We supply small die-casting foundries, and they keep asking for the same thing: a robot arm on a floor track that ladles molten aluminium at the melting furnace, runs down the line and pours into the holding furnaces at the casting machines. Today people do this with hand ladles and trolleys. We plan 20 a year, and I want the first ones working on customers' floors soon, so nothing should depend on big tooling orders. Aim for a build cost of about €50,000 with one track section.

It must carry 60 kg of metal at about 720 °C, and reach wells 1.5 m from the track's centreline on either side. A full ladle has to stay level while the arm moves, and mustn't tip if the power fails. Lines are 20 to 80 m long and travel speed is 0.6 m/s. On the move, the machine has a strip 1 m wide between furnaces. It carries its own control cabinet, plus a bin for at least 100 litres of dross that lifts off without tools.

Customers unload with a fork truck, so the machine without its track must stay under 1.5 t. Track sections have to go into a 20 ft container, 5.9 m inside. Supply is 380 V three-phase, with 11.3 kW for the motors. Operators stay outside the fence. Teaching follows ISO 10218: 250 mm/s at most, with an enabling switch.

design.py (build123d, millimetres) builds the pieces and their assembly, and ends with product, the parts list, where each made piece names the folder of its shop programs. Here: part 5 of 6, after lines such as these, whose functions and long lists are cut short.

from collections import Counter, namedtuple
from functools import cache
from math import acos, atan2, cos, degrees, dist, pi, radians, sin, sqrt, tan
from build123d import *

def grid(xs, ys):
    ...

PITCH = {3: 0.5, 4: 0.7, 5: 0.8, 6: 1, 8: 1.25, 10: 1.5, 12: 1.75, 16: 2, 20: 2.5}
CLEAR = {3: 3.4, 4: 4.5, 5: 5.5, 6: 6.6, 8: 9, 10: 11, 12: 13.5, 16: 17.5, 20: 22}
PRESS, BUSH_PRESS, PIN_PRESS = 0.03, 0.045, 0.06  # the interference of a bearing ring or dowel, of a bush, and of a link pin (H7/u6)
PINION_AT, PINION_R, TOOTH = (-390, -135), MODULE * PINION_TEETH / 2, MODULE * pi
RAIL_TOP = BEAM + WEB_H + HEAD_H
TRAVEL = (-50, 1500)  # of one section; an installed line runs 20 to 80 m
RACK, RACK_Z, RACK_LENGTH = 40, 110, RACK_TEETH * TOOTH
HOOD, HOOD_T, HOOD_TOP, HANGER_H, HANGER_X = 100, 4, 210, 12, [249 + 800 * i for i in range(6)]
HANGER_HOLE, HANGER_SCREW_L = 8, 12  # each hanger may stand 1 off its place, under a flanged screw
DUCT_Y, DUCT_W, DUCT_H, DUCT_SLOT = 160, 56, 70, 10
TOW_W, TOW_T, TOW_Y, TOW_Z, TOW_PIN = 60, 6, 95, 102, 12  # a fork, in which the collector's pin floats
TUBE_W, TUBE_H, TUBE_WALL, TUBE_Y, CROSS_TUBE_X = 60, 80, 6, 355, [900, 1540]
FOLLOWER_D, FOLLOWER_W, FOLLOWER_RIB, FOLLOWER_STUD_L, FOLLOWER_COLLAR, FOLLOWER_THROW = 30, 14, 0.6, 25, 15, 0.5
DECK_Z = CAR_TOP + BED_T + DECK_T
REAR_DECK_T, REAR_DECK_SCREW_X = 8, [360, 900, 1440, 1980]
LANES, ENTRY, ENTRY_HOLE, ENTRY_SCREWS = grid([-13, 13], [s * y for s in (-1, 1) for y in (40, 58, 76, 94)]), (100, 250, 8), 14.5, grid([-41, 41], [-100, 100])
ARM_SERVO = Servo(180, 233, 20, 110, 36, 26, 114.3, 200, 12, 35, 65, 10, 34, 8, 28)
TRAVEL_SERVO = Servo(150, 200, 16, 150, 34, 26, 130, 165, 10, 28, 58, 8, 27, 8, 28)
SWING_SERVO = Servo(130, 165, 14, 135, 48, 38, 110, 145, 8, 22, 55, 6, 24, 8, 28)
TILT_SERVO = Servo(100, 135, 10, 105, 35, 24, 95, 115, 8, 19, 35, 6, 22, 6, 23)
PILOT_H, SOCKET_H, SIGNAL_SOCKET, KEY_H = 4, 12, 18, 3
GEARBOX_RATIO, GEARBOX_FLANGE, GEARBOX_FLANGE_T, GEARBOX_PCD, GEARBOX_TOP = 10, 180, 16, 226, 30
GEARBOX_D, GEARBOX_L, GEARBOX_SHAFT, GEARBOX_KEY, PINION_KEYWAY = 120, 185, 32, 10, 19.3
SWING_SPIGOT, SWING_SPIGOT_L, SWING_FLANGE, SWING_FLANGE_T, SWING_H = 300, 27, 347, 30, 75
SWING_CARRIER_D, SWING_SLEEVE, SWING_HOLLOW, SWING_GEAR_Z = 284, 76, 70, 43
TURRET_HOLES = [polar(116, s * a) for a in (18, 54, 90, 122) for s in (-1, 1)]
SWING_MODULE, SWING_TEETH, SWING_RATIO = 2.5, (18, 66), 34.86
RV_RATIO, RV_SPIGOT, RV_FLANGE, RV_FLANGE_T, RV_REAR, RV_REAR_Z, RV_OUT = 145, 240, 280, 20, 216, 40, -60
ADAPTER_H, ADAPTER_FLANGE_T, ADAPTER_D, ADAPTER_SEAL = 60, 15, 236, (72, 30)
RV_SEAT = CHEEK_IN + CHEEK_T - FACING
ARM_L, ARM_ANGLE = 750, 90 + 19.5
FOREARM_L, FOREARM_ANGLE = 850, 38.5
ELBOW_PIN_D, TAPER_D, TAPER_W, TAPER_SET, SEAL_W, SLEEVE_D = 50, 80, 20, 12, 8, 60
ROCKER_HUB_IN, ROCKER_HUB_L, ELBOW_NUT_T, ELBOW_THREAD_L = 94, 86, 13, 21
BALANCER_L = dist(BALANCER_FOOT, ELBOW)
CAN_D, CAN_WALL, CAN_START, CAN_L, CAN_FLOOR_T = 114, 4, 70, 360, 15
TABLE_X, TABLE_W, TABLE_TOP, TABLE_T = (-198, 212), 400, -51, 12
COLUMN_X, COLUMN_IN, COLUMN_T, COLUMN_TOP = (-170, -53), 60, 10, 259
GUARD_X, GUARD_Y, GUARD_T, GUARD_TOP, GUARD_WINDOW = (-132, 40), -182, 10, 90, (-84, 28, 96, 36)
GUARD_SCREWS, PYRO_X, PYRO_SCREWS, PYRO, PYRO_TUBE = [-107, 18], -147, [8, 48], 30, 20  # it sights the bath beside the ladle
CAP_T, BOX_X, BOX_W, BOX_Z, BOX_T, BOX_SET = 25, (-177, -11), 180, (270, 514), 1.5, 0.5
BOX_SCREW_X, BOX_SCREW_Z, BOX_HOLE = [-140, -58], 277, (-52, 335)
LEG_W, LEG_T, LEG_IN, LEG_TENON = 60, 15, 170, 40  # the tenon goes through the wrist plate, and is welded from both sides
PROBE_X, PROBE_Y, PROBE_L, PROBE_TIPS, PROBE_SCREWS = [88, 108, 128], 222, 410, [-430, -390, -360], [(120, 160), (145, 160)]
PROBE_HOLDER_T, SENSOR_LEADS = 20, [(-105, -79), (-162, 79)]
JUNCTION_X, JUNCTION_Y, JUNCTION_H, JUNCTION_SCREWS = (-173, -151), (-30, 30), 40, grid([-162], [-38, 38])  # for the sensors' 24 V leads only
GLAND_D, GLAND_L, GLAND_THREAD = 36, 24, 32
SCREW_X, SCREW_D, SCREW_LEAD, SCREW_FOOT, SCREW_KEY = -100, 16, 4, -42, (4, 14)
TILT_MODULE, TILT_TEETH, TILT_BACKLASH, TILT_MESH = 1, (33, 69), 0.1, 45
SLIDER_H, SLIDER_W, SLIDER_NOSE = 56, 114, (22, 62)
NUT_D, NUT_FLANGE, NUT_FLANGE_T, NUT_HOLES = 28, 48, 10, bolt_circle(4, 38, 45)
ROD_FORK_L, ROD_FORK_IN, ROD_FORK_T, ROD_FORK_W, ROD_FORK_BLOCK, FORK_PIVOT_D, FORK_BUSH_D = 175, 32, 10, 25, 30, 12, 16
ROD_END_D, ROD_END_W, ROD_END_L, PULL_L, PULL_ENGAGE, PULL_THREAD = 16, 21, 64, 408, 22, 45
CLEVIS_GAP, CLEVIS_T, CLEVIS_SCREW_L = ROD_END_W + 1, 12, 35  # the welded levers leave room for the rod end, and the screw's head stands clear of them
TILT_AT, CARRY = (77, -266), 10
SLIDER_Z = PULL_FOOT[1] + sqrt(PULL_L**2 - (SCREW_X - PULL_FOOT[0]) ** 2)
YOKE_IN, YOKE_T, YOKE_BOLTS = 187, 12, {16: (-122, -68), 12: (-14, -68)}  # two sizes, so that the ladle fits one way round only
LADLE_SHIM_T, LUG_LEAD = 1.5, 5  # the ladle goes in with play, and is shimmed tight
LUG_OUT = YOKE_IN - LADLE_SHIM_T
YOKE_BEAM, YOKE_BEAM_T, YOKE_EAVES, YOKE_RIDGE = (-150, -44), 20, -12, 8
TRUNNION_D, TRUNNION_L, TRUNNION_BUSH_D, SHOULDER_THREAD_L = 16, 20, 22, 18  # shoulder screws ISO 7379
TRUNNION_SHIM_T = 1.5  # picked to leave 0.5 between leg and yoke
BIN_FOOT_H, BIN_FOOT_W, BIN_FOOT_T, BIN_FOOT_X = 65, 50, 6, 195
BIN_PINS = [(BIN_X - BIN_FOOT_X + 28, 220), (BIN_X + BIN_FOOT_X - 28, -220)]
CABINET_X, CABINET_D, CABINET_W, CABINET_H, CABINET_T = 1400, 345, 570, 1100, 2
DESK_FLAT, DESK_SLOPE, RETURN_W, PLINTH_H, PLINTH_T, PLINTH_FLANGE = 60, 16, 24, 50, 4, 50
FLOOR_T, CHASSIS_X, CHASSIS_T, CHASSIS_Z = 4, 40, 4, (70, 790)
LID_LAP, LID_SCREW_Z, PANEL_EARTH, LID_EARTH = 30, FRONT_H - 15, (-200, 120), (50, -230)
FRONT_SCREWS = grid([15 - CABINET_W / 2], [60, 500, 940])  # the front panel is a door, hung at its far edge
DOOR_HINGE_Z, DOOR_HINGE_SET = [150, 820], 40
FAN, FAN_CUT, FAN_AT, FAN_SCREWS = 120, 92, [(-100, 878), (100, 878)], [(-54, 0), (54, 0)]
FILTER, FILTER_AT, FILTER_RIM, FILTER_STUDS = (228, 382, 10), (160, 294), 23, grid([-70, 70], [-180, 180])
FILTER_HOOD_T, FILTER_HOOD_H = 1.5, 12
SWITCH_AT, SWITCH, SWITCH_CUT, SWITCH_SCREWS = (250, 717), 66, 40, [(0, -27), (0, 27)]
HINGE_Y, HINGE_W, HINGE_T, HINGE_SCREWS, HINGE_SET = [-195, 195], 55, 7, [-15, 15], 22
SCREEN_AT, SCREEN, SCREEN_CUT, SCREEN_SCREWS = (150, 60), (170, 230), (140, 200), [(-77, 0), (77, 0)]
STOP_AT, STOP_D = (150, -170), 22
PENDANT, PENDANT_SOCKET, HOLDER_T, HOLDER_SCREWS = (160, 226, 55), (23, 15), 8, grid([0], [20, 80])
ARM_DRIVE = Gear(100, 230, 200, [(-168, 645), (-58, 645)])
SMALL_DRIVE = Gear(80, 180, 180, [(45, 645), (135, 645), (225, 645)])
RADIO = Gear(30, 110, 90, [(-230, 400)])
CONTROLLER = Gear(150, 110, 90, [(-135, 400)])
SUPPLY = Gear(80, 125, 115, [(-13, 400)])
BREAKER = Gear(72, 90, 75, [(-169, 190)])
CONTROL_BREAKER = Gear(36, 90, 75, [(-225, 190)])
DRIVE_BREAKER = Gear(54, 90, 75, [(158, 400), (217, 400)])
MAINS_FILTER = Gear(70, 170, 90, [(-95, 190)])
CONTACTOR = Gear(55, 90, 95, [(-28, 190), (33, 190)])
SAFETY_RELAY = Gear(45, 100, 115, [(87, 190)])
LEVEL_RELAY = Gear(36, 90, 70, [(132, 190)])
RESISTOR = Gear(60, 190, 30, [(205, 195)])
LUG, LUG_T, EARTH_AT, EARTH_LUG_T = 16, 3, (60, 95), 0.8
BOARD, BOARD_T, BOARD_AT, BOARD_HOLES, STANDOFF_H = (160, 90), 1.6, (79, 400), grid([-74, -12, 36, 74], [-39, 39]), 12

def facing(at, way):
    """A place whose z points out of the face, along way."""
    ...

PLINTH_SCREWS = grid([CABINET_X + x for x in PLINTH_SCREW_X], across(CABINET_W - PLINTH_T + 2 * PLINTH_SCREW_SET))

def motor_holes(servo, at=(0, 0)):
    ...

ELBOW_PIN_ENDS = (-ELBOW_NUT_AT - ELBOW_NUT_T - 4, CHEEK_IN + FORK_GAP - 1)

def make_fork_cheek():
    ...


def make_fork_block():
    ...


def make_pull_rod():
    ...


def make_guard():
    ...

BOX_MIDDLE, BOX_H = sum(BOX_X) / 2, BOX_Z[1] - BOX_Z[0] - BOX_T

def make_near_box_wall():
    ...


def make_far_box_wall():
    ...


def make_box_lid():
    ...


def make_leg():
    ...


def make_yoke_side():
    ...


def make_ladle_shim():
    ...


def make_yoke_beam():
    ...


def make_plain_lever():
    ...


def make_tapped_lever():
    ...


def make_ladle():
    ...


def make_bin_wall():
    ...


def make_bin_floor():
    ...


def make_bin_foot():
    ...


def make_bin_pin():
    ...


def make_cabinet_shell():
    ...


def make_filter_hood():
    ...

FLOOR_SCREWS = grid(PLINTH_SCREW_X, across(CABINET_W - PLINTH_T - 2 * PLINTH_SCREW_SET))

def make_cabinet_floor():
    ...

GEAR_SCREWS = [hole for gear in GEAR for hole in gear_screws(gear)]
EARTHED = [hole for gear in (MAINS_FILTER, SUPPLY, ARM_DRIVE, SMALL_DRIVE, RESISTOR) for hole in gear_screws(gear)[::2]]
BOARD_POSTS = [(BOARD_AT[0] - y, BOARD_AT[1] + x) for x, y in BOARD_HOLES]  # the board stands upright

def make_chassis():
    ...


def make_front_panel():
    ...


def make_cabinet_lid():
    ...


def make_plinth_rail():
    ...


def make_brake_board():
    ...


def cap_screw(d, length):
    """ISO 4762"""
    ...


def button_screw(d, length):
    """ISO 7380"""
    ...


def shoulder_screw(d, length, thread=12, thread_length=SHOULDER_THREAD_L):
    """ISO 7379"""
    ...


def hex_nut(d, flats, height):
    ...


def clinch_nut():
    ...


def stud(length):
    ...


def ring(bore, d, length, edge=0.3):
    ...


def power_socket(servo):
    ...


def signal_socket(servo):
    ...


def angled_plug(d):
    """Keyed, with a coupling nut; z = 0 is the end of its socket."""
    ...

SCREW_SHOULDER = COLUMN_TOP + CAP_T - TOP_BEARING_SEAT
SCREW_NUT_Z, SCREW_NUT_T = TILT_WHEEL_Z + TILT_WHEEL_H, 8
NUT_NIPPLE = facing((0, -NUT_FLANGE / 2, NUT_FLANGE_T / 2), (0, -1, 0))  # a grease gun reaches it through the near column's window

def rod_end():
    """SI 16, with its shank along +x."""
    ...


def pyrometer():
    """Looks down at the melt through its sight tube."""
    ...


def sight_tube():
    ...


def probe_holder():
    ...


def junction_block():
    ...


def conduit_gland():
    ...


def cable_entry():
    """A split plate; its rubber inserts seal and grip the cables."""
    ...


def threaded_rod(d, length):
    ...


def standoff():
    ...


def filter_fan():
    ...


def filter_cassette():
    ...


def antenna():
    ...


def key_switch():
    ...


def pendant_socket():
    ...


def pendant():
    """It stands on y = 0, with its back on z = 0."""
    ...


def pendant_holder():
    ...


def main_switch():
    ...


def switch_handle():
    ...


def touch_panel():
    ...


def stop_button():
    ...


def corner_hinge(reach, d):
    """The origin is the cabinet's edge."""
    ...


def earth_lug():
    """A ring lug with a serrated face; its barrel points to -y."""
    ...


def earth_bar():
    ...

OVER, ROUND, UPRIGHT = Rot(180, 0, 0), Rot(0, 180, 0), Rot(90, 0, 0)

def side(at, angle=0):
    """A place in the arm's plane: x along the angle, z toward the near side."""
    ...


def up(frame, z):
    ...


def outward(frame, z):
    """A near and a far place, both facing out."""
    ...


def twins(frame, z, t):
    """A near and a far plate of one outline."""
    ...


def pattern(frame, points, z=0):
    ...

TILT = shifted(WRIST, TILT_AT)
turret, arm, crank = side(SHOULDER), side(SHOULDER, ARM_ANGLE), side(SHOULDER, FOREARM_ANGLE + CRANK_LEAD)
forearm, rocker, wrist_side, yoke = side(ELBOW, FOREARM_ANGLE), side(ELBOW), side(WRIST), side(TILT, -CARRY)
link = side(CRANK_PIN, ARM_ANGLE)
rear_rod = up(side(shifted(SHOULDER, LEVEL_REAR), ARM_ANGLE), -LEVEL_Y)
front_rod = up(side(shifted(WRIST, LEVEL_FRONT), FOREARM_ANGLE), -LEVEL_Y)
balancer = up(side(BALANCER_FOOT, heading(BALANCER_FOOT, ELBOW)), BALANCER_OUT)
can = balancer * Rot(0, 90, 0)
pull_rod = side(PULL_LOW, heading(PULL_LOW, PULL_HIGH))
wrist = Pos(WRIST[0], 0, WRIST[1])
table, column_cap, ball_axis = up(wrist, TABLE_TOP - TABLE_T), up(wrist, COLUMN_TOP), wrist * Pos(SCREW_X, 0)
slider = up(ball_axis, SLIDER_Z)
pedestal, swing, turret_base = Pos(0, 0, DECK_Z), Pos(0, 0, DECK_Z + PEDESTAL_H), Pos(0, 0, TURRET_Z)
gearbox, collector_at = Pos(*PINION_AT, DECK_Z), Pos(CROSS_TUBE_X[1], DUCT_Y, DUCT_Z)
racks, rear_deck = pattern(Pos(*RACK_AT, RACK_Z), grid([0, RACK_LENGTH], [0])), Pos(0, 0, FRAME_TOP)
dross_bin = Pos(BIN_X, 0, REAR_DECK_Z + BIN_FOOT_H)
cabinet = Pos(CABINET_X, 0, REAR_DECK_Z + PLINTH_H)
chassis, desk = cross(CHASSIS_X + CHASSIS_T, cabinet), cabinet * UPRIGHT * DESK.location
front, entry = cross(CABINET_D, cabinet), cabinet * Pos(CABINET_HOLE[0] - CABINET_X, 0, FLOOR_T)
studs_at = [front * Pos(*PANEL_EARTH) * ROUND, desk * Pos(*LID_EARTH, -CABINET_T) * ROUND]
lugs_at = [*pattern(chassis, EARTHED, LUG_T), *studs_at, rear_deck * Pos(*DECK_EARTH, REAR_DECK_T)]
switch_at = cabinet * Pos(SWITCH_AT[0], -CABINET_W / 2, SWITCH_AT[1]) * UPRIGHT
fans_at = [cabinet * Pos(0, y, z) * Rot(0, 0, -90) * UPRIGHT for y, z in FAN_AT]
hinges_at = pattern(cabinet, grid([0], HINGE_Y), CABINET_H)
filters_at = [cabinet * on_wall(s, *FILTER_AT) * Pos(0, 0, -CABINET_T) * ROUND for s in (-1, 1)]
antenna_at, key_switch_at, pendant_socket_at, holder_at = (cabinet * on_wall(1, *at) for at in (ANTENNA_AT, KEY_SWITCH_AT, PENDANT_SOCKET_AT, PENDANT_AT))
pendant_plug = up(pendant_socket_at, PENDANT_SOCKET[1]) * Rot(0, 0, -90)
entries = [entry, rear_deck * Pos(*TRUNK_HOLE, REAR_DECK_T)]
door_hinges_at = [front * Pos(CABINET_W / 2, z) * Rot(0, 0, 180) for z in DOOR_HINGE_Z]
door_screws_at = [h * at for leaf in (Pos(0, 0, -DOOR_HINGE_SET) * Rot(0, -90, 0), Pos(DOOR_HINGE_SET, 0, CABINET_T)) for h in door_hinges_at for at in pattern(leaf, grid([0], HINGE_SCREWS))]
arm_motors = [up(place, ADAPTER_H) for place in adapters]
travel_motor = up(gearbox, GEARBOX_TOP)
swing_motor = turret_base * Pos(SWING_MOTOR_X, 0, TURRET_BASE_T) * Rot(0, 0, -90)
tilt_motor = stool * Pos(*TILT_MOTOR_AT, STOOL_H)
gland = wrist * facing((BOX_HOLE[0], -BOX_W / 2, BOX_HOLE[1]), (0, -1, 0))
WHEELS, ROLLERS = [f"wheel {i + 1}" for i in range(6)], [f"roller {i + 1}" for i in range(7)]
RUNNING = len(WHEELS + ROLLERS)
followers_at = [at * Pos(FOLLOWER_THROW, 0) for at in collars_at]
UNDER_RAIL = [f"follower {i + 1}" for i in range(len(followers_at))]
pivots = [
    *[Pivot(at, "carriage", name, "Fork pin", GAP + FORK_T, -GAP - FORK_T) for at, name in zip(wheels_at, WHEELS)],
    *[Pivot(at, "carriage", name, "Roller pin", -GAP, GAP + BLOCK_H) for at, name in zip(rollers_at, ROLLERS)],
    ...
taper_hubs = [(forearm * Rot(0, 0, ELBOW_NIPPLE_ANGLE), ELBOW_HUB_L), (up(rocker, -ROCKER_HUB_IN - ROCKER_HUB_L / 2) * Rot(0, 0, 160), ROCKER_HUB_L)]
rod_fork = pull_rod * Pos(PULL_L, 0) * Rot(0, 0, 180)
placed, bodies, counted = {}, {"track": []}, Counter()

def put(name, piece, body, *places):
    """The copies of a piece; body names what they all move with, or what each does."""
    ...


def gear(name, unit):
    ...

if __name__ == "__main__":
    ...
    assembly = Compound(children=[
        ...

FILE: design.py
        *put("Fork cheek", make_fork_cheek(), "pull rod", *outward(rod_fork, ROD_FORK_IN)),  # Fork cheek
        *put("Fork block", make_fork_block(), "pull rod", rod_fork * Pos(ROD_FORK_L - ROD_FORK_BLOCK, 0) * UPRIGHT),  # Fork block
        *put("Fork bush", ring(FORK_PIVOT_D + 0.04, FORK_BUSH_D + BUSH_PRESS, ROD_FORK_T), "pull rod", *outward(rod_fork, ROD_FORK_IN)),  # Fork bush
        *put("Fork pivot", shoulder_screw(FORK_PIVOT_D, 12, 10, 16), "slider", *outward(rod_fork, SLIDER_NOSE[1] / 2 + 12)),  # Fork pivot
        *put("Pull rod", make_pull_rod(), "pull rod", pull_rod * Pos(ROD_END_L - PULL_ENGAGE, 0) * Rot(0, 90, 0)),  # Pull rod
        *put("Rod end", rod_end(), "pull rod", pull_rod),  # Rod end
        *put("Rod end nut", hex_nut(16, 24, 8), "pull rod", pull_rod * Pos(ROD_END_L, 0) * Rot(0, 90, 0), rod_fork * Pos(ROD_FORK_L, 0) * Rot(0, 90, 0)),  # Rod end nut
        *put("Clevis screw", shoulder_screw(ROD_END_D, CLEVIS_SCREW_L), "ladle", up(pull_rod, CLEVIS_SCREW_L - CLEVIS_GAP / 2)),  # Clevis screw
        *put("Jam nut", hex_nut(12, 18, 6), "ladle", up(pull_rod * OVER, CLEVIS_GAP / 2 + CLEVIS_T), *outward(yoke, YOKE_IN + YOKE_T)),  # Jam nut
        *put("Conduit gland", conduit_gland(), "wrist", gland),  # Conduit gland
        *put("Gland nut", hex_nut(GLAND_THREAD, 36, 5), "wrist", up(gland, -BOX_T) * OVER),  # Gland nut
        *put("Junction block", junction_block(), "wrist", up(column_cap, CAP_T)),  # Junction block
        *put("Junction screw", cap_screw(4, 12), "wrist", *pattern(column_cap, JUNCTION_SCREWS, CAP_T + 4)),  # Junction screw
        *put("Near box wall", make_near_box_wall(), "wrist", wrist * Pos(BOX_MIDDLE, 0, BOX_Z[0])),  # Near box wall
        *put("Far box wall", make_far_box_wall(), "wrist", wrist * Pos(BOX_MIDDLE, 0, BOX_Z[0]) * Rot(0, 0, 180)),  # Far box wall
        *put("Box lid", make_box_lid(), "wrist", wrist * Pos(BOX_MIDDLE, 0, BOX_Z[1] - BOX_T)),  # Box lid
        *put("Box screw", button_screw(5, 10), "wrist", *[wrist * facing((x, BOX_W / 2, BOX_SCREW_Z), (0, 1, 0)) for x in BOX_SCREW_X]),  # Box screw
        *put("Guard", make_guard(), "wrist", up(wrist_side, -GUARD_Y - GUARD_T / 2)),  # Guard
        *put("Guard screw", cap_screw(6, 25), "wrist", *[p * OVER for p in pattern(table, grid(GUARD_SCREWS, [GUARD_Y]))]),  # Guard screw
        *put("Pyrometer", pyrometer(), "wrist", wrist * Pos(PYRO_X, GUARD_Y)),  # Pyrometer
        *put("Sight tube", sight_tube(), "wrist", wrist * Pos(PYRO_X, GUARD_Y)),  # Sight tube
        *put("Pyrometer screw", cap_screw(4, 40), "wrist", *[wrist * facing((PYRO_X - PYRO / 2, GUARD_Y, z), (-1, 0, 0)) for z in PYRO_SCREWS]),  # Pyrometer screw
        *put("Probe holder", probe_holder(), "wrist", up(wrist, TABLE_TOP)),  # Probe holder
        *put("Holder screw", cap_screw(6, 30), "wrist", *pattern(wrist, PROBE_SCREWS, TABLE_TOP + PROBE_HOLDER_T)),  # Holder screw
        *put("Probe", threaded_rod(6, PROBE_L), "wrist", *[wrist * Pos(x, PROBE_Y, z + PROBE_L) for x, z in zip(PROBE_X, PROBE_TIPS)]),  # Probe
        *put("Probe nut", hex_nut(6, 10, 5.2), "wrist", *[p for x in PROBE_X for p in outward(wrist * Pos(x, PROBE_Y, TABLE_TOP + PROBE_HOLDER_T / 2), PROBE_HOLDER_T / 2)]),  # Probe nut
        *put("Leg", make_leg(), "wrist", *twins(side(TILT), LEG_IN, LEG_T)),  # Leg
        *put("Trunnion bush", ring(TRUNNION_D + 0.1, TRUNNION_BUSH_D + BUSH_PRESS, LEG_T), "wrist", *outward(yoke, LEG_IN)),  # Trunnion bush
        *put("Trunnion", shoulder_screw(TRUNNION_D, TRUNNION_L), "ladle", *outward(yoke, TRUNNION_L - YOKE_IN)),  # Trunnion
        *put("Trunnion shim", ring(TRUNNION_D + 0.1, TRUNNION_BUSH_D, TRUNNION_SHIM_T), "ladle", *outward(yoke, YOKE_IN - TRUNNION_SHIM_T)),  # Trunnion shim
        *put("Yoke side", make_yoke_side(), "ladle", *twins(yoke, YOKE_IN, YOKE_T)),  # Yoke side
        *put("Yoke beam", make_yoke_beam(), "ladle", yoke * Pos(YOKE_BEAM[0], 0) * Rot(0, 90, 0)),  # Yoke beam
        *put("Plain lever", make_plain_lever(), "ladle", up(yoke, CLEVIS_GAP / 2)),  # Plain lever

        *put("Tapped lever", make_tapped_lever(), "ladle", up(yoke, -CLEVIS_GAP / 2 - CLEVIS_T)),  # Tapped lever
        *put("Ladle", make_ladle(), "ladle", Pos(TILT[0], 0, TILT[1])),  # Ladle
        *put("Ladle shim", make_ladle_shim(), "ladle", *twins(yoke, LUG_OUT, LADLE_SHIM_T)),  # Ladle shim
        *put("Ladle screw", cap_screw(12, 30), "ladle", *outward(yoke * Pos(*YOKE_BOLTS[12]), YOKE_IN + YOKE_T)),  # Ladle screw
        *put("Front ladle screw", cap_screw(16, 30), "ladle", *outward(yoke * Pos(*YOKE_BOLTS[16]), YOKE_IN + YOKE_T)),  # Front ladle screw
        *put("Bin wall", make_bin_wall(), "carriage", dross_bin, dross_bin * Rot(0, 0, 180)),  # Bin wall
        *put("Bin floor", make_bin_floor(), "carriage", dross_bin),  # Bin floor
        *put("Bin foot", make_bin_foot(), "carriage", *[dross_bin * Pos(s * BIN_FOOT_X, 0, -BIN_FOOT_H) * Rot(0, 0, 90 * s) for s in (-1, 1)]),  # Bin foot
        *put("Bin pin", make_bin_pin(), "carriage", *pattern(rear_deck, BIN_PINS, REAR_DECK_T)),  # Bin pin
        *put("Plinth rail", make_plinth_rail(), "carriage", *[cabinet * Pos(CABINET_D / 2, s * (CABINET_W - PLINTH_T) / 2, -PLINTH_H) * Rot(0, 0, 90 * s) * UPRIGHT for s in (-1, 1)]),  # Plinth rail
        *put("Plinth screw", cap_screw(8, 12), "carriage", *pattern(rear_deck, PLINTH_SCREWS, REAR_DECK_T + PLINTH_T)),  # Plinth screw
        *put("Floor screw", cap_screw(8, 16), "carriage", *pattern(cabinet, FLOOR_SCREWS, FLOOR_T)),  # Floor screw
        *put("Floor nut", hex_nut(8, 13, 6.8), "carriage", *[p * OVER for p in pattern(cabinet, FLOOR_SCREWS, -PLINTH_T)]),  # Floor nut
        *put("Cable entry", cable_entry(), "carriage", *entries),  # Cable entry
        *put("Entry screw", cap_screw(4, 12), "carriage", *[p for at in entries for p in pattern(at, ENTRY_SCREWS, ENTRY[2])]),  # Entry screw
        *put("Cabinet shell", make_cabinet_shell(), "carriage", cabinet),  # Cabinet shell
        *put("Cabinet floor", make_cabinet_floor(), "carriage", cabinet),  # Cabinet floor
        *put("Chassis", make_chassis(), "carriage", up(chassis, -CHASSIS_T)),  # Chassis
        *put("Front panel", make_front_panel(), "carriage", front),  # Front panel
        *put("Front screw", button_screw(4, 8), "carriage", *pattern(front, FRONT_SCREWS, CABINET_T), front * Pos(0, LID_SCREW_Z, 2 * CABINET_T)),  # Front screw
        *put("Clinch nut", clinch_nut(), "carriage", *[p * OVER for p in pattern(front, FRONT_SCREWS, -CABINET_T) + [up(at, -CABINET_T) for at in door_screws_at] + [front * Pos(0, LID_SCREW_Z)]]),  # Clinch nut
        *put("Earth stud", stud(12), "carriage", *[up(p, -CABINET_T) for p in studs_at]),  # Earth stud
        *put("Earth nut", hex_nut(4, 7, 3.2), "carriage", *[up(p, EARTH_LUG_T) for p in studs_at]),  # Earth nut
        *put("Cabinet lid", make_cabinet_lid(), "carriage", cabinet * UPRIGHT),  # Cabinet lid
        *put("Lid hinge", corner_hinge(HINGE_SET, 4), "carriage", *hinges_at),  # Lid hinge
        *put("Door hinge", corner_hinge(DOOR_HINGE_SET, CLEAR[4]), "carriage", *door_hinges_at),  # Door hinge
        *put("Door hinge screw", button_screw(4, 12), "carriage", *[up(at, HINGE_T) for at in door_screws_at]),  # Door hinge screw
        *put("Hinge screw", cap_screw(4, 8), "carriage", *[h * facing((HINGE_SET, y, 0), (0, 0, -1)) for h in hinges_at for y in HINGE_SCREWS], *[h * facing((CABINET_T, y, -HINGE_SET), (1, 0, 0)) for h in hinges_at for y in HINGE_SCREWS]),  # Hinge screw
        *put("Filter fan", filter_fan(), "carriage", *fans_at),  # Filter fan
        *put("Filter stud", stud(20), "carriage", *[p for at in filters_at for p in pattern(at, FILTER_STUDS, -CABINET_T)]),  # Filter stud
        *put("Outlet filter", filter_cassette(), "carriage", *filters_at),  # Outlet filter
        *put("Filter hood", make_filter_hood(), "carriage", *[up(at, FILTER[2]) * Rot(0, 0, 90) * UPRIGHT for at in filters_at]),  # Filter hood
        *put("Filter nut", hex_nut(4, 7, 3.2), "carriage", *[p for at in filters_at for p in pattern(at, FILTER_STUDS, FILTER[2] + FILTER_HOOD_T)]),  # Filter nut
        *put("Main switch", main_switch(), "carriage", switch_at),  # Main switch
        *put("Switch handle", switch_handle(), "carriage", up(switch_at, 12)),  # Switch handle
        *put("Touch panel", touch_panel(), "carriage", desk * Pos(*SCREEN_AT)),  # Touch panel
        *put("Panel screw", cap_screw(4, 8), "carriage", *[p * OVER for at, points in [(desk * Pos(*SCREEN_AT), SCREEN_SCREWS), (switch_at, SWITCH_SCREWS), *[(f, FAN_SCREWS) for f in fans_at], (holder_at, HOLDER_SCREWS)] for p in pattern(at, points, -CABINET_T)]),  # Panel screw
        *put("Stop button", stop_button(), "carriage", desk * Pos(*STOP_AT)),  # Stop button
        *put("Stop button nut", ring(STOP_D, 30, 6), "carriage", desk * Pos(*STOP_AT, -CABINET_T) * OVER),  # Stop button nut
        *put("Antenna", antenna(), "carriage", antenna_at),  # Antenna
        *put("Mode switch", key_switch(), "carriage", key_switch_at),  # Mode switch
        *put("Pendant socket", pendant_socket(), "carriage", pendant_socket_at),  # Pendant socket
        *put("Ring nut", ring(STOP_D, 30, 6), "carriage", *[up(at, -CABINET_T) * OVER for at in (antenna_at, key_switch_at, pendant_socket_at)]),  # Ring nut
        *put("Pendant plug", angled_plug(PENDANT_SOCKET[0]), "carriage", pendant_plug),  # Pendant plug
        *put("Pendant holder", pendant_holder(), "carriage", holder_at),  # Pendant holder
        *put("Teach pendant", pendant(), "carriage", up(holder_at, HOLDER_T)),  # Teach pendant
        *gear("Arm drive", ARM_DRIVE),  # Arm drive
        *gear("Small drive", SMALL_DRIVE),  # Small drive
        *gear("Controller", CONTROLLER),  # Controller
        *gear("Radio", RADIO),  # Radio
        *gear("Control supply", SUPPLY),  # Control supply
        *gear("Breaker", BREAKER),  # Breaker
        *gear("Control breaker", CONTROL_BREAKER),  # Control breaker
        *gear("Drive breaker", DRIVE_BREAKER),  # Drive breaker
        *gear("Mains filter", MAINS_FILTER),  # Mains filter
        *gear("Contactor", CONTACTOR),  # Contactor
        *gear("Safety relay", SAFETY_RELAY),  # Safety relay
        *gear("Level relay", LEVEL_RELAY),  # Level relay
        *gear("Braking resistor", RESISTOR),  # Braking resistor
        *put("Earth lug", earth_lug(), "carriage", *lugs_at),  # Earth lug
        *put("Deck earth screw", cap_screw(4, 8), "carriage", up(lugs_at[-1], EARTH_LUG_T)),  # Deck earth screw
        *put("Gear screw", cap_screw(4, 8), "carriage", *[chassis * Pos(*hole, LUG_T + EARTH_LUG_T * (hole in EARTHED)) for hole in GEAR_SCREWS]),  # Gear screw
        *put("Earth bar", earth_bar(), "carriage", chassis * Pos(*EARTH_AT)),  # Earth bar
        *put("Earth screw", cap_screw(4, 12), "carriage", chassis * Pos(*EARTH_AT, 8)),  # Earth screw
        *put("Standoff", standoff(), "carriage", *pattern(chassis, BOARD_POSTS)),  # Standoff
        *put("Brake board", make_brake_board(), "carriage", chassis * Pos(*BOARD_AT, STANDOFF_H) * Rot(0, 0, 90)),  # Brake board
        *put("Board screw", cap_screw(3, 6), "carriage", *pattern(chassis, BOARD_POSTS, STANDOFF_H + BOARD_T)),  # Board screw
    ])

    # ------------------------------------------------------------ pieces

    ORANGE, BLACK, GREY, WHITE = "#e4552b paint", "#202223 paint", "#d6d4c5 paint", "white paint"
    S235, S355, C45, ALLOY, SHEET, IRON = "mild steel S235", "structural steel S355", "steel C45", "alloy steel 42CrMo4", "steel DC01", "cast iron"
    MADE = {
        (S235, BLACK): "Anchor plate, Tie, Track beam, Rack ledge, Fishplate, Switch flag, Post foot, Stop post, Post cap, Conductor hood, Tow arm, Front plate, Wheel plate, Cross plate, Side tube, Cross tube, Tail wheel plate, Roller block, Bed plate",
        (S355, BLACK): "Rail web, Rail head, Follower bracket",
        (SHEET, BLACK): "Cable tray",
        (C45, "blackened steel"): "Pinion, Tilt pinion, Pinion cap, Tilt wheel, Bin pin, Wheel, Side roller, Wheel cap, Slider, Crank hub, Balancer piston, Pivot spacer, Link sleeve, Elbow spacer, Elbow sleeve, Forearm distance sleeve, Rocker distance sleeve",
        (C45, "steel"): "Rack",
        (SHEET, "blackened steel"): "Roller shim, Ladle shim",
        (C45, ORANGE): "Motor adapter, Pin cap, Balancer lid",
        (ALLOY, "blackened steel"): "Fork pin, Link pin, Roller pin, Stub pin",
        (ALLOY, ORANGE): "Elbow pin, Wrist pin",
        (S235, ORANGE): "Robot deck, Rear deck, Plug plate, Guard, Column cap, Bin wall, Bin floor, Bin foot, Plinth rail",
        (S355, ORANGE): "Stop block, Turret base, Near cheek, Far cheek, Turret bar, Apron, Gusset, Balancer lug, Arm side, Near arm side, Arm front, Arm back, Arm bulkhead, Clip tab, Arm hub, Arm ring, Elbow boss, "
        "Crank plate, Crank core, Link tube, Rear rod tube, Front rod tube, Eye, Floating eye, Forearm side, Forearm roof, Forearm belly, Tail lug, Nose boss, Forearm hub, Rocker hub, Rocker plate, "
        "Balancer floor, Balancer can, Wrist plate, Near column, Far column, Column face, Rod boss, Leg",
        (S355, "blackened steel"): "Balancer rod, Fork cheek, Fork block",
        (S355, WHITE): "Yoke side, Yoke beam, Plain lever, Tapped lever",
        (IRON, ORANGE): "Pedestal",
        (IRON, WHITE): "Ladle",  # the white of ladle and yoke is a refractory wash, renewed daily
        (SHEET, ORANGE): "Near box wall, Far box wall, Box lid",
        (SHEET, GREY): "Cabinet shell, Front panel, Cabinet lid, Filter hood",
        (S235, GREY): "Cabinet floor, Chassis",
        ("hardened shaft steel", "steel"): "Guide bar",
        ("stainless steel 304", "stainless steel"): "Pull rod, Heat shield",
        ("aluminium 6061-T6", "aluminium"): "Motor stool",
        ("spring steel", "blackened steel"): "Balancer spring",
        ("FR4", "green plastic"): "Brake board",
    }
    STANDARD = {  # screws on the carriage, the arm and the motors' shafts are set with threadlocker, which also seals those in the reducers
        "ISO4762 M3x6": "Board screw", "ISO4762 M4x8": "Hinge screw, Panel screw, Gear screw, Deck earth screw, Access point screw", "ISO4762 M4x12": "Socket screw, Earth screw, Junction screw, Entry screw", "ISO4762 M4x40": "Pyrometer screw",
        "ISO4762 M5x20": "Ball nut screw", "ISO4762 M5x40": "Travel switch screw", "ISO4762 M6x25": "Guard screw", "ISO4762 M6x30": "Column screw, Holder screw", "ISO4762 M6x35": "Top bearing screw",
        "ISO4762 M8x12": "Plinth screw", "ISO4762 M8x16": "Floor screw", "ISO4762 M8x20": "Swing gear screw, Short motor screw", "ISO4762 M8x25": "Guide screw", "ISO4762 M8x30": "Plug plate screw, Swing motor screw",
        "ISO4762 M8x50": "Input gear screw", "ISO4762 M8x60": "Rack screw", "ISO4762 M8x90": "Tilt motor screw", 
        "ISO4762 M10x20": "Fishplate screw", "ISO4762 M10x35": "Travel motor screw", "ISO4762 M10x40": "Frame screw", "ISO4762 M10x45": "Gearbox screw", "ISO4762 M10x50": "Deck screw",
        "ISO4762 M12x30": "Ladle screw", "ISO4762 M12x40": "Arm motor screw, Bracket screw", "ISO4762 M12x45": "Stop block screw", "ISO4762 M12x50": "Swing case screw", "ISO4762 M12x55": "Adapter screw", "ISO4762 M12x80": "Wrist pin screw", "ISO4762 M12x90": "Post screw", "ISO4762 M12x100": "Roller screw",
        "ISO4762 M16x30": "Front ladle screw", "ISO4762 M16x55": "Pedestal screw", "ISO4762 M16x50": "Turret screw", "ISO4762 M16x110": "Arm screw", "ISO4762 M16x180": "Crank screw", "ISO4017 M16x40": "Jack screw",
        "ISO10642 M6x16": "Rear deck screw", "ISO10642 M6x20": "Pinion screw", "ISO10642 M6x40": "Flag screw", "ISO10642 M10x25": "Wheel cap screw, Pin cap screw", "ISO10642 M10x40": "Bed screw", "ISO10642 M10x45": "Rail screw",
        "ISO7380 M4x8": "Front screw", "ISO7380 M4x12": "Door hinge screw", "ISO7380 M5x10": "Box screw", "ISO7380 M6x8": "Grease plug", "ISO7380 M6x16": "Tab screw, Shield screw", "ISO7380 M6x20": "Clip screw", "ISO7380 M8x16": "Balancer screw",
        "ISO4032 M4": "Earth nut, Filter nut", "ISO4032 M6": "Probe nut", "ISO4032 M8": "Floor nut", "ISO7040 M20": "Piston nut", "ISO4035 M12": "Jam nut", "ISO4035 M16": "Rod end nut",
        "CLINCH M4": "Clinch nut", "STUD M4x12": "Earth stud", "STUD M4x20": "Filter stud",
        "ISO2338 6x20": "Stool dowel", "ISO4026 M8x10": "Balancer plug", "ISO2338 12x50": "Pedestal dowel", "ORING 211x2.5": "Reducer O-ring",
    }
    PAINTED_OVER = dict.fromkeys(["Pedestal screw", "Stop block screw", "Balancer plug", "Deck screw", "Adapter screw", "Pin cap screw", "Wrist pin screw", "Balancer screw", "Rear deck screw", "Plinth screw", "Plug plate screw", "Grease plug", "Clip screw", "Tab screw"], ORANGE)
    PAINTED_OVER |= dict.fromkeys(["Ladle screw", "Front ladle screw", "Jam nut"], WHITE) | {"Filter stud": GREY}

    def thread(male, d, start, end, pitch=None):
        return {"male": male, "d": d, "pitch": pitch or PITCH[d], "from": list(start), "to": list(end)}

    def tappings(d, points, z0, z1):
        return [thread(False, d, (x, y, z0), (x, y, z1)) for x, y in points]

    def unit(name, finish, grams, threads=(), material="steel"):
        return {"bought": name, "finish": finish, "material": material, "grams": grams, "threads": list(threads)}

    def servo_unit(name, rating, servo, grams):
        title, back = f"servo motor {servo.frame} frame 380 V {rating} with 24 V brake and safety-rated absolute encoder", servo.stator + servo.brake
        power, signal = power_socket(servo).position, signal_socket(servo).position - (0, 0, back)
        return {
            name: unit(title, BLACK, round(0.55 * grams), [thread(True, servo.socket, power, power + (0, 11, 0), 1)]),
            f"{name} rotor": unit(title, "steel", round(0.27 * grams), tappings(servo.tap, [(0, 0)], -servo.reach, 20 - servo.reach)),
            f"{name} brake": unit(title, BLACK, round(0.15 * grams)),
            f"{name} encoder": unit(title, "black plastic", round(0.03 * grams), [thread(True, SIGNAL_SOCKET, signal, signal + (0, 11, 0), 1)]),
        }

    def bearing(outer, inner, name, grams, inner_share=0.4):
        return {outer: unit(name, "steel", round((1 - inner_share) * grams)), inner: unit(name, "steel", round(inner_share * grams))}

    GEARBOX, SWING_RV, ARM_RV = "planetary gearbox 120 10:1", "hollow cycloidal reducer 200C with centre gear and input gear", "cycloidal reducer 160E 145:1 with input gear"
    DUCT, BALL_SCREW = "enclosed conductor rail 4 x 60 A and 3 control poles, with collector", "ball screw 16 x 4 with flanged nut, steel ball returns, scrapers and grease for 150 C"
    POWER_CONNECTOR = "heavy-duty connector size 24 B with four motor modules 3 x 40 A, a 12-pole brake module, earth, coding pins and latch"
    SIGNAL_CONNECTOR = "heavy-duty connector size 16 B, screened housing, 72 signal contacts with screen clamps, coding pins and latch"
    FOLLOWER = "sealed cam follower KRE 30 PP with eccentric collar"
    ISOLATOR, PYROMETER = "main switch 3-pole 400 V 40 A", "pyrometer 24 V 1 W with sight tube"
    pieces = {name: {"folder": name.lower().replace(" ", "_"), "material": material, "finish": finish} for (material, finish), names in MADE.items() for name in names.split(", ")}
    pieces["Wheel cap"]["folder"] = "pin_cap"
    pieces["Elbow pin"]["threads"] = [thread(True, ELBOW_PIN_D, (0, 0, ELBOW_PIN_ENDS[0]), (0, 0, ELBOW_PIN_ENDS[0] + ELBOW_THREAD_L), 1.5)]
    pieces |= {name: {"bought": size} | ({"finish": PAINTED_OVER[name]} if name in PAINTED_OVER else {}) for size, names in STANDARD.items() for name in names.split(", ")}
    pieces |= {
        **servo_unit("Arm motor", "3 kW 19 Nm", ARM_SERVO, 21000),
        **servo_unit("Travel motor", "2.3 kW 15 Nm", TRAVEL_SERVO, 16000),
        **servo_unit("Swing motor", "2 kW 9.5 Nm", SWING_SERVO, 11000),
        **servo_unit("Tilt motor", "1 kW 3.2 Nm", TILT_SERVO, 4700),
        **bearing("Pivot bearing outer", "Pivot bearing inner", "double-row angular contact ball bearing 3206-2RS C3 30x62x23.8", 290),
        **bearing("Wrist bearing outer", "Wrist bearing inner", "double-row angular contact ball bearing 3206-2RS C3 30x62x23.8 with FKM seals and grease for 150 C", 290),
        **bearing("Hub bearing outer", "Hub bearing inner", "ball bearing 61830-2RS C3 150x190x20", 1150),
        **bearing("Taper cup", "Taper cone", "tapered roller bearing 32010 50x80x20", 380),
        **bearing("Top bearing outer", "Top bearing inner", "flanged ball screw support bearing ZKLF 1255 12x55x25", 370, 0.2),
        "Travel gearbox": unit(GEARBOX, BLACK, 7000, tappings(10, motor_holes(TRAVEL_SERVO), GEARBOX_TOP, GEARBOX_TOP - 20)),
        "Gearbox input": unit(GEARBOX, "steel", 500),
        "Gearbox output": unit(GEARBOX, "steel", 3000, tappings(10, [(0, 0)], RACK_Z + 1 - DECK_Z, RACK_Z + 23 - DECK_Z)),
        "Swing reducer case": unit(SWING_RV, ORANGE, 9800),
        "Swing reducer carrier": unit(SWING_RV, "steel", 42600, tappings(16, TURRET_HOLES, SWING_H, SWING_H - 30)),
        "Swing centre gear": unit(SWING_RV, "steel", 3200),
        "Swing input gear": unit(SWING_RV, "steel", 300),
        "Arm reducer case": unit(ARM_RV, ORANGE, 10000),
        "Arm reducer carrier": unit(ARM_RV, ORANGE, 16400),
        "Arm input gear": unit(ARM_RV, "steel", 800),
        "Ball screw": unit(BALL_SCREW, "steel", 520, [thread(True, 12, (0, 0, SCREW_NUT_Z - 2), (0, 0, SCREW_NUT_Z + SCREW_NUT_T + 2), 1)]),
        "Ball nut": unit(BALL_SCREW, "steel", 190, [thread(False, 6, NUT_NIPPLE.position, NUT_NIPPLE.position + (0, 8, 0))]),
        "Ball screw locknut": unit("precision locknut M12x1 with set screw", "blackened steel", 16, [thread(False, 12, (0, 0, 0), (0, 0, 8), 1)]),
        "Reducer dowel": unit("hardened diamond locating pin 10 x 24, straight shank", "steel", 12),
        "Stool diamond pin": unit("hardened diamond locating pin 6 x 20, straight shank", "steel", 4),
        "Tilt key": unit("parallel key DIN 6885 A 4x4x14", "steel", 2),
        "Fork pivot": unit("shoulder screw ISO 7379 12 x 12 M10", "blackened steel", 32, [thread(True, 10, (0, 0, -12), (0, 0, -28))]),
        "Fork bush": unit("graphite-plugged bronze bush 12x16x10, dry, 300 C", "bronze", 7, material="bronze"),
        "Rod end": unit("stainless rod end SI 16, dry metal race, 400 C", "stainless steel", 200, [thread(False, 16, (ROD_END_L, 0, 0), (ROD_END_L - 30, 0, 0))]),
        "Clevis screw": unit("shoulder screw ISO 7379 16 x 35 M12", WHITE, 100, [thread(True, 12, (0, 0, -CLEVIS_SCREW_L), (0, 0, -CLEVIS_SCREW_L - SHOULDER_THREAD_L))]),
        "Trunnion": unit("shoulder screw ISO 7379 16 x 20 M12", "blackened steel", 80, [thread(True, 12, (0, 0, -TRUNNION_L), (0, 0, -TRUNNION_L - SHOULDER_THREAD_L))]),
        "Trunnion bush": unit("nitrided steel bush 16x22x15", "blackened steel", 21),
        "Trunnion shim": unit("shim ring DIN 988 16x22x1.5", "steel", 2, material="spring steel"),
        "Guide bush": unit("graphite-plugged bronze bush 25x31x50 with bore 25.14, dry, 300 C", "bronze", 100, material="bronze"),
        "Balancer bush": unit("sintered bronze bush 30x36x30", "bronze", 65, material="bronze"),
        "Circlip": unit("circlip DIN 472 62x2", "blackened steel", 12, material="spring steel") | {"flexible": True},
        "Elbow nut": unit("bearing locknut KMK10 M50x1.5 with locking screw", "steel", 170, [thread(False, ELBOW_PIN_D, (0, 0, 0), (0, 0, ELBOW_NUT_T), 1.5)]),
        "Elbow seal": unit("radial shaft seal 60x80x8 FKM", "brown rubber", 25, material="rubber FKM"),
        "Input seal": unit("radial shaft seal 50x72x8 FKM", "brown rubber", 24, material="rubber FKM"),
        "Grease nipple": unit("grease nipple DIN 71412 M6", "zinc steel", 4, [thread(True, 6, (0, 0, 0), (0, 0, -6))]),
        "Buffer": unit("crane buffer 80x40, 400 J, with stud M12", "black rubber", 280, [thread(True, 12, (0, 0, 0), (0, 0, -18))], "rubber NR"),
        "Follower stud": unit(FOLLOWER, "steel", 50, [thread(True, 12, (FOLLOWER_THROW, 0, 11), (FOLLOWER_THROW, 0, FOLLOWER_STUD_L), 1.5)]),
        "Follower ring": unit(FOLLOWER, "steel", 45),
        "Follower nut": unit("flange nut DIN 6923 M12x1.5", "zinc steel", 20, [thread(False, 12, (0, 0, 0), (0, 0, 12), 1.5)]),
        "Swing stop": unit("stop bolt 28x30 with stud M16", "blackened steel", 170, [thread(True, 16, (0, 0, 0), (0, 0, -22))]),
        "Frame grommet": unit("rubber grommet 52x60x20", "black rubber", 17, material="rubber EPDM"),
        "Deck grommet": unit("rubber grommet 44x52x30", "black rubber", 21, material="rubber EPDM"),
        "Cheek grommet": unit("rubber grommet 38x44x25", "black rubber", 11, material="rubber EPDM"),
        "Conduit clip": unit("hinged conduit clip 25 with insert M6", "black plastic", 18, tappings(6, [(0, 0)], 0, 14), "PA6"),
        "Edge guard": unit("clip-on edge guard for 10 mm plate, with steel core, 170 long", "#e4552b plastic", 25, material="PVC"),
        "Conduit gland": unit("conduit gland M32 for conduit 25", "black plastic", 35, [thread(True, GLAND_THREAD, (0, 0, 0), (0, 0, -9), 1.5)], "PA6"),
        "Gland nut": unit("gland nut M32x1.5", "brass", 12, [thread(False, GLAND_THREAD, (0, 0, 0), (0, 0, 5), 1.5)], "brass"),
        "Cable entry": unit("split cable entry with 16 grommets and strain relief", "dark grey plastic", 200, material="PA6-GF30 V0"),
        "Probe": unit("stainless threaded rod M6 x 410", "stainless steel", 80, [thread(True, 6, (0, 0, 0), (0, 0, -PROBE_L))], "stainless steel 316"),
        "Shield spacer": unit("steatite spacer 6.6x16x4", "white ceramic", 2, material="ceramic"),
        "Probe holder": unit("ceramic holder for three electrodes", "white ceramic", 190, material="ceramic"),
        "Pyrometer": unit(PYROMETER, "#d9d2b8 paint", 180, [thread(False, PYRO_TUBE, (0, 0, TABLE_TOP + 4), (0, 0, TABLE_TOP + 18), 1)], "aluminium"),
        "Sight tube": unit(PYROMETER, "#4a473c paint", 200, [thread(True, PYRO_TUBE, (0, 0, TABLE_TOP), (0, 0, TABLE_TOP + 16), 1)]),
        "Junction block": unit("plug-in terminal block 24 V, 8 ways", "light grey plastic", 60, material="PA6-GF30 V0"),
        "Travel switch": unit("inductive safety switch 24 V 0.2 W, two channels", "yellow plastic", 120, material="PBT-GF30"),
        "Conductor screw": unit("flanged button head screw ISO 7380-2 M6x12 with threadlocker", "blackened steel", 4, [thread(True, 6, (0, 0, 0), (0, 0, -HANGER_SCREW_L))]),
        "Conductor rail": unit(DUCT, "dark grey plastic", 11500, tappings(6, grid(HANGER_X, [0]), DUCT_H + HANGER_H, DUCT_H + HANGER_H - 11), "PVC"),
        "Collector": unit(DUCT, "black plastic", 1100, material="PA6"),
        "Harness socket": unit(POWER_CONNECTOR, "grey paint", 330, material="aluminium"),
        "Harness plug": unit(POWER_CONNECTOR, "grey paint", 450, material="aluminium"),
        "Signal socket": unit(SIGNAL_CONNECTOR, "aluminium", 260, material="aluminium"),
        "Signal plug": unit(SIGNAL_CONNECTOR, "aluminium", 350, material="aluminium"),
        "Power plug": unit("keyed angled motor plug M28 30 A", "black plastic", 160, [thread(False, 28, (0, 0, 0), (0, 0, -10), 1)], "aluminium"),
        "Tilt plug": unit("keyed angled motor plug M23 630 V 28 A", "black plastic", 110, [thread(False, 23, (0, 0, 0), (0, 0, -10), 1)], "aluminium"),
        "Small plug": unit("keyed angled encoder plug M18", "black plastic", 50, [thread(False, SIGNAL_SOCKET, (0, 0, 0), (0, 0, -10), 1)], "aluminium"),
        "Lid hinge": unit("friction hinge 55, 5 N m, with a stop at 110 degrees", "chrome", 150, tappings(4, grid([HINGE_SET], HINGE_SCREWS), CABINET_T, CABINET_T + HINGE_T) + [thread(False, 4, (0, y, -HINGE_SET), (-HINGE_T, y, -HINGE_SET)) for y in HINGE_SCREWS], "zinc"),
        "Door hinge": unit("die-cast cabinet hinge 55", "chrome", 220, material="zinc"),
        "Filter fan": unit("filter fan 24 V 5 W with mat, IP54", "#e8e7df plastic", 330, tappings(4, FAN_SCREWS, 0, 9), "ABS V0"),
        "Outlet filter": unit("outlet filter 228x382x10, G3 mat in a sealing frame, IP54", "white plastic", 180, material="ABS V0"),
        "Main switch": unit(ISOLATOR, "yellow plastic", 200, tappings(4, SWITCH_SCREWS, 0, 9), "PA6-GF30 V0"),
        "Switch handle": unit(ISOLATOR, "red plastic", 25, material="PA6-GF30 V0"),
        "Touch panel": unit("touch panel 10 inch 24 V 10 W", "black plastic", 1000, tappings(4, SCREEN_SCREWS, 0, 8), "PC-ABS V0"),
        "Stop button": unit("emergency stop button 22 mm, two contacts", "red plastic", 60, [thread(True, STOP_D, (0, 0, 0), (0, 0, -14), 1)], "PA6"),
        "Stop button nut": unit("ring nut M22x1", "black plastic", 3, [thread(False, STOP_D, (0, 0, 0), (0, 0, 6), 1)], "PA6"),
        "Ring nut": unit("ring nut M22x1", "black plastic", 3, [thread(False, STOP_D, (0, 0, 0), (0, 0, 6), 1)], "PA6"),
        "Access point": unit("industrial WLAN access point 24 V 6 W with antenna, IP65", "light grey plastic", 450, material="PC-ABS V0"),
        "Radio": unit("industrial WLAN client 24 V 5 W", "light grey plastic", 250, material="PC-ABS V0"),
        "Antenna": unit("WLAN antenna for a 22 mm hole, IP67", "black plastic", 120, [thread(True, STOP_D, (0, 0, 0), (0, 0, -14), 1)], "PA6"),
        "Mode switch": unit("key switch 22 mm, automatic or teach, two contacts", "black plastic", 70, [thread(True, STOP_D, (0, 0, 0), (0, 0, -14), 1)], "PA6"),
        "Pendant socket": unit("panel socket M23, 17 poles", "zinc steel", 60, [thread(True, STOP_D, (0, 0, 0), (0, 0, -14), 1), thread(True, PENDANT_SOCKET[0], (0, 0, PENDANT_SOCKET[1]), (0, 0, 4), 1)], "zinc"),
        "Pendant plug": unit("keyed angled plug M23, 17 poles", "black plastic", 110, [thread(False, PENDANT_SOCKET[0], (0, 0, 0), (0, 0, -10), 1)], "aluminium"),
        "Teach pendant": unit("teach pendant 24 V 8 W with stop button, three-position enabling switch and 10 m lead", "dark grey plastic", 1200, material="PC-ABS V0"),
        "Pendant holder": unit("wall holder for a teach pendant", "black plastic", 300, tappings(4, HOLDER_SCREWS, 0, HOLDER_T), "PA6"),
        "Arm drive": unit("servo drive 380 V 3 kW, 12 A, 30 A peak, with safe stop, safe position over the bus and DC link terminals", "dark grey plastic", 4300, material="aluminium"),
        "Small drive": unit("servo drive 380 V 2.3 kW, 8 A, 20 A peak, with safe stop, safe position over the bus and DC link terminals", "dark grey plastic", 2500, material="aluminium"),
        "Controller": unit("motion controller and PLC 24 V 20 W", "light grey plastic", 700, material="PC-ABS V0"),
        "Control supply": unit("power supply 380 V to 24 V 10 A with fuse", "aluminium", 1100, material="aluminium"),
        "Breaker": unit("circuit breaker with earth-leakage trip 400 V 32 A", "white plastic", 600, material="PA6-GF30 V0"),
        "Control breaker": unit("circuit breaker 400 V 4 A, two poles", "white plastic", 230, material="PA6-GF30 V0"),
        "Drive breaker": unit("circuit breaker 400 V 16 A, three poles", "white plastic", 350, material="PA6-GF30 V0"),
        "Mains filter": unit("three-phase mains filter 400 V 36 A", "aluminium", 1200, material="aluminium"),
        "Contactor": unit("contactor 400 V 32 A, coil 24 V", "light grey plastic", 550, material="PA6-GF30 V0"),
        "Safety relay": unit("programmable safety controller 24 V, two-channel, with safe bus and delayed contacts", "yellow plastic", 350, material="PA6-GF30 V0"),
        "Level relay": unit("conductive level relay 24 V, three electrodes", "light grey plastic", 150, material="PA6-GF30 V0"),
        "Braking resistor": unit("braking resistor 40 ohm 500 W", "aluminium", 650, material="aluminium"),
        "Earth lug": unit("earth ring lug M4 with lock washer", "brass", 2, material="brass"),
        "Earth bar": unit("earth bar, 12 ways", "brass", 115, material="brass"),
        "Standoff": unit("hexagon standoff M3x12, male and female", "brass", 3, [thread(True, 3, (0, 0, 0), (0, 0, -5)), thread(False, 3, (0, 0, STANDOFF_H), (0, 0, STANDOFF_H - 8))], "brass"),
    }

    def each(*names):
        """Copies: all of a piece, or the one that is named."""
        return [copy for name in names for copy in ([name] if name in placed else [f"{name}-{i + 1}" for i in range(counted[name])])]

    def some(name, *numbers):
        return [f"{name}-{n}" for n in numbers]

    def numbered(name, first, last):
        return ", ".join(some(name, *range(first, last + 1)))

    # ------------------------------------------------------------ joins

    def all_to_all(kind, these, those):
        return [[a, b, kind] for a in each(*these.split(", ")) for b in each(*those.split(", "))]

    def one_to_one(kind, these, those):
        return [[a, b, kind] for a, b in zip(each(*these.split(", ")), each(*those.split(", ")))]

    WELDS = [  # MAG fillets; TIG on the thin sheet
        ("Tie", "Track beam"), ("Rack ledge", "Track beam-1"), ("Conductor hood", "Track beam-2"),
        ("Side tube", "Cross plate-1, Cross plate-2, Cross tube"), ("Tow arm", "Cross tube-2"), ("Cable tray", "Cross plate-1, Cross tube"),
        ("Near cheek, Far cheek", "Turret base, Turret bar, Apron"), ("Gusset", "Turret base"), ("Near cheek", "Gusset-1, Balancer lug"), ("Far cheek", "Gusset-2"),
        ("Arm side, Near arm side", "Arm front, Arm back, Arm bulkhead"), ("Near arm side", "Arm ring, Elbow boss"), ("Arm side", "Arm hub"), ("Crank plate", "Crank core"),
        ("Forearm side", "Forearm roof, Forearm belly, Forearm hub"), ("Rocker plate", "Rocker hub"),
        ("Link tube", "Eye-1, Eye-2"), ("Rear rod tube", "Eye-3, Eye-4"), ("Front rod tube", "Eye-5, Eye-8"), ("Balancer floor", "Eye-6, Balancer can"), ("Balancer rod", "Eye-7"),
        ("Near column, Far column", "Wrist plate, Column face"), ("Near column", "Floating eye"), ("Far column", "Eye-9, Rod boss"), ("Leg", "Wrist plate"), ("Near box wall", "Far box wall, Box lid"), ("Far box wall", "Box lid"),
        ("Fork block", "Fork cheek"), ("Yoke beam", "Yoke side, Plain lever, Tapped lever"), ("Bin floor", "Bin wall, Bin foot"), ("Bin wall-1", "Bin wall-2"), ("Cabinet shell", "Cabinet floor, Chassis"),
    ]
    WELDED_PAIRS = [("Anchor plate", "Tie"), ("Stop post", "Post foot"), ("Stop post", "Post cap"), ("Track beam", "Rail web"), ("Forearm side", "Tail lug"), ("Forearm side", "Nose boss-2, Nose boss-1"), ("Clip tab", "Arm bulkhead, Forearm belly")]
    joins = [join for pair in WELDS for join in all_to_all("weld", *pair)] + [join for pair in WELDED_PAIRS for join in one_to_one("weld", *pair)]
    joins += [
        *all_to_all("press", "Pedestal dowel", "Bed plate"), *all_to_all("press", "Bin pin", "Rear deck"), *all_to_all("rests", "Bin foot", "Rear deck"),
        *all_to_all("press", "Elbow seal-1, Elbow seal-2, Taper cup-1, Taper cup-2", "Forearm hub"), *all_to_all("press", "Elbow seal-3, Elbow seal-4, Taper cup-3, Taper cup-4", "Rocker hub"),
        *one_to_one("press", "Input seal", "Motor adapter"), *one_to_one("press", "Trunnion bush", "Leg"), *all_to_all("press", "Guide bush", "Slider"),
        *all_to_all("press", "Balancer bush", "Balancer lid"), *one_to_one("press", "Reducer dowel", "Crank hub, Arm hub, Crank hub, Turret base"), *all_to_all("press", "Hub bearing inner", "Crank hub"),
        *one_to_one("press", "Link pin", "Crank plate-2, Tail lug-2"), *all_to_all("press", "Frame grommet", "Cross plate-1"), *all_to_all("press", "Deck grommet", "Bed plate"), *one_to_one("press", "Cheek grommet", "Near cheek, Far cheek"),
        *one_to_one("press", "Clinch nut", ", ".join(7 * ["Cabinet shell"] + 5 * ["Front panel"])), *one_to_one("press", "Earth stud", "Front panel, Cabinet lid"),
        *one_to_one("press", "Fork bush", "Fork cheek"), *all_to_all("press", "Stool dowel, Stool diamond pin", "Column cap"),
        *one_to_one("press", numbered("Pivot bearing outer", 1, RUNNING), "Wheel, Side roller"), *all_to_all("press", "Filter stud", "Cabinet shell"),
        *all_to_all("clamp", "Edge guard", "Forearm side-1"), *all_to_all("rests", "Teach pendant", "Pendant holder"),
    ]

    # ------------------------------------------------------------ motion

    def spot(frame, *point):
        return [round(v, 3) for v in (frame * Pos(*point or (0, 0, 0))).position]

    def way(frame, *vector):
        return [round(b - a, 5) for a, b in zip(frame.position, (frame * Pos(*vector or (0, 0, 1))).position)]

    def hinge(name, on, moves, frame, **more):
        return {"name": name, "type": "hinge", "on": on, "moves": moves, "at": spot(frame), "axis": way(frame), **more}

    def slide(name, on, moves, frame, span, **more):
        return hinge(name, on, moves, frame, range=list(span), **more) | {"type": "slide"}

    def loop(a, b, frame):
        return {"between": [a, b], "at": spot(frame), "axis": way(frame)}

    def geared(follows, drive, ratio, a, b, **more):
        return {"follows": follows, "drive": drive, "ratio": ratio, "between": [a, b], **more}

    LEAN = ARM_ANGLE - 90

    joints = [
        slide("travel", "track", "carriage", facing((0, 0, RAIL_TOP), (1, 0, 0)), TRAVEL),
        slide("collector", "track", "collector", up(collector_at, DUCT_H / 2) * Rot(0, 90, 0), TRAVEL),
        hinge("swing", "carriage", "turret", swing, range=[-170, 170]),  # beyond 150 degrees the controller first lifts the ladle over the bin
        # The controller also keeps the angle between the two arms within 35 to 145 degrees, clear of the dead centres; the two ranges stand alone here
        hinge("shoulder", "turret", "lower arm", turret, range=[-35 - LEAN, 60 - LEAN], after={"elbow": -25}),
        hinge("elbow", "turret", "crank", turret, range=[-15 - FOREARM_ANGLE, 70 - FOREARM_ANGLE]),  # any lower, the forearm meets the drive box
        hinge("forearm", "lower arm", "forearm", forearm),
        hinge("link", "crank", "link", link),
        hinge("rocker", "lower arm", "rocker", taper_hubs[1][0]),
        hinge("rear rod", "turret", "rear rod", rear_rod),
        hinge("wrist", "forearm", "wrist", wrist_side),
        hinge("front rod", "wrist", "front rod", front_rod),
        hinge("balancer", "turret", "can", balancer),
        slide("piston", "can", "piston", up(can, CAN_START + CAN_L), (-8, 108)),
        hinge("tilt", "wrist", "ladle", yoke, range=[CARRY - 45, CARRY + 110]),
        hinge("pull rod", "ladle", "pull rod", pull_rod),
        slide("slider", "wrist", "slider", slider, (TABLE_TOP + SLIDER_H / 2 - SLIDER_Z, COLUMN_TOP - SLIDER_H / 2 - NUT_FLANGE_T - 5 - SLIDER_Z)),
        hinge("tilt rotor", "wrist", "tilt rotor", tilt_motor),
        hinge("tilt screw", "wrist", "tilt screw", up(ball_axis, SCREW_SHOULDER)),
        hinge("shoulder rotor", "turret", "shoulder rotor", up(turret, -RV_SEAT - RV_FLANGE_T - ADAPTER_H)),
        hinge("elbow rotor", "turret", "elbow rotor", arm_motors[0]),
        hinge("swing gear", "turret", "swing gear", up(swing, SWING_GEAR_Z)),
        hinge("swing rotor", "turret", "swing rotor", swing_motor),
        hinge("pinion", "carriage", "pinion", up(gearbox, -GEARBOX_L)),
        hinge("travel rotor", "carriage", "travel rotor", travel_motor),
        *[hinge(p.turning, p.fixed, p.turning, p.at) for p in pivots[:RUNNING]],
        *[hinge(name, "carriage", name, up(at, -FOLLOWER_W / 2)) for name, at in zip(UNDER_RAIL, followers_at)],
    ]
    loops = [
        loop("link", "forearm", link * Pos(ARM_L, 0)),
        loop("rear rod", "rocker", rear_rod * Pos(ARM_L, 0)),
        loop("front rod", "rocker", front_rod * Pos(FOREARM_L, 0)),
        loop("piston", "lower arm", balancer * Pos(BALANCER_L, 0)),
        loop("pull rod", "slider", rod_fork),
        loop("carriage", "collector", Pos(CROSS_TUBE_X[1], TOW_Y, TOW_Z) * UPRIGHT) | {"type": "slot", "along": [0, 0, 1]},
    ]
    couples = [
        geared("pinion", "travel", -degrees(1 / PINION_R), "Pinion-1", "Rack-1"),
        geared("travel rotor", "pinion", GEARBOX_RATIO, "Gearbox input-1", "Gearbox output-1", unit=True),
        geared("swing gear", "swing", SWING_RATIO, "Swing centre gear-1", "Swing reducer carrier-1", unit=True),
        geared("swing rotor", "swing gear", -SWING_TEETH[1] / SWING_TEETH[0], "Swing input gear-1", "Swing centre gear-1", unit=True),
        geared("shoulder rotor", "shoulder", RV_RATIO, "Arm input gear-2", "Arm reducer carrier-2", unit=True),
        geared("elbow rotor", "elbow", RV_RATIO, "Arm input gear-1", "Arm reducer carrier-1", unit=True),
        geared("tilt screw", "slider", -360 / SCREW_LEAD, "Ball screw-1", "Ball nut-1", unit=True),
        geared("tilt rotor", "tilt screw", -TILT_TEETH[1] / TILT_TEETH[0], "Tilt pinion-1", "Tilt wheel-1"),
        *[{"follows": name, "drive": "travel", "between": [copy, f"Rail head-{1 + (placed[copy].position.Y > 0)}"], "friction": True} for name, copy in zip(WHEELS + UNDER_RAIL, each("Wheel", "Follower ring"))],
    ]

    # ------------------------------------------------------------ order of assembly

    UP, DOWN, NEAR, FAR, FRONT, BACK = [0, 0, 1], [0, 0, -1], [0, -1, 0], [0, 1, 0], [-1, 0, 0], [1, 0, 0]

    def step(names, come=None, travel=100):
        return [{"put": [c for n in names.split(", ") for c in ([n] if n[0] == "@" else each(n))]} | ({"from": come, "travel": travel} if come else {})]
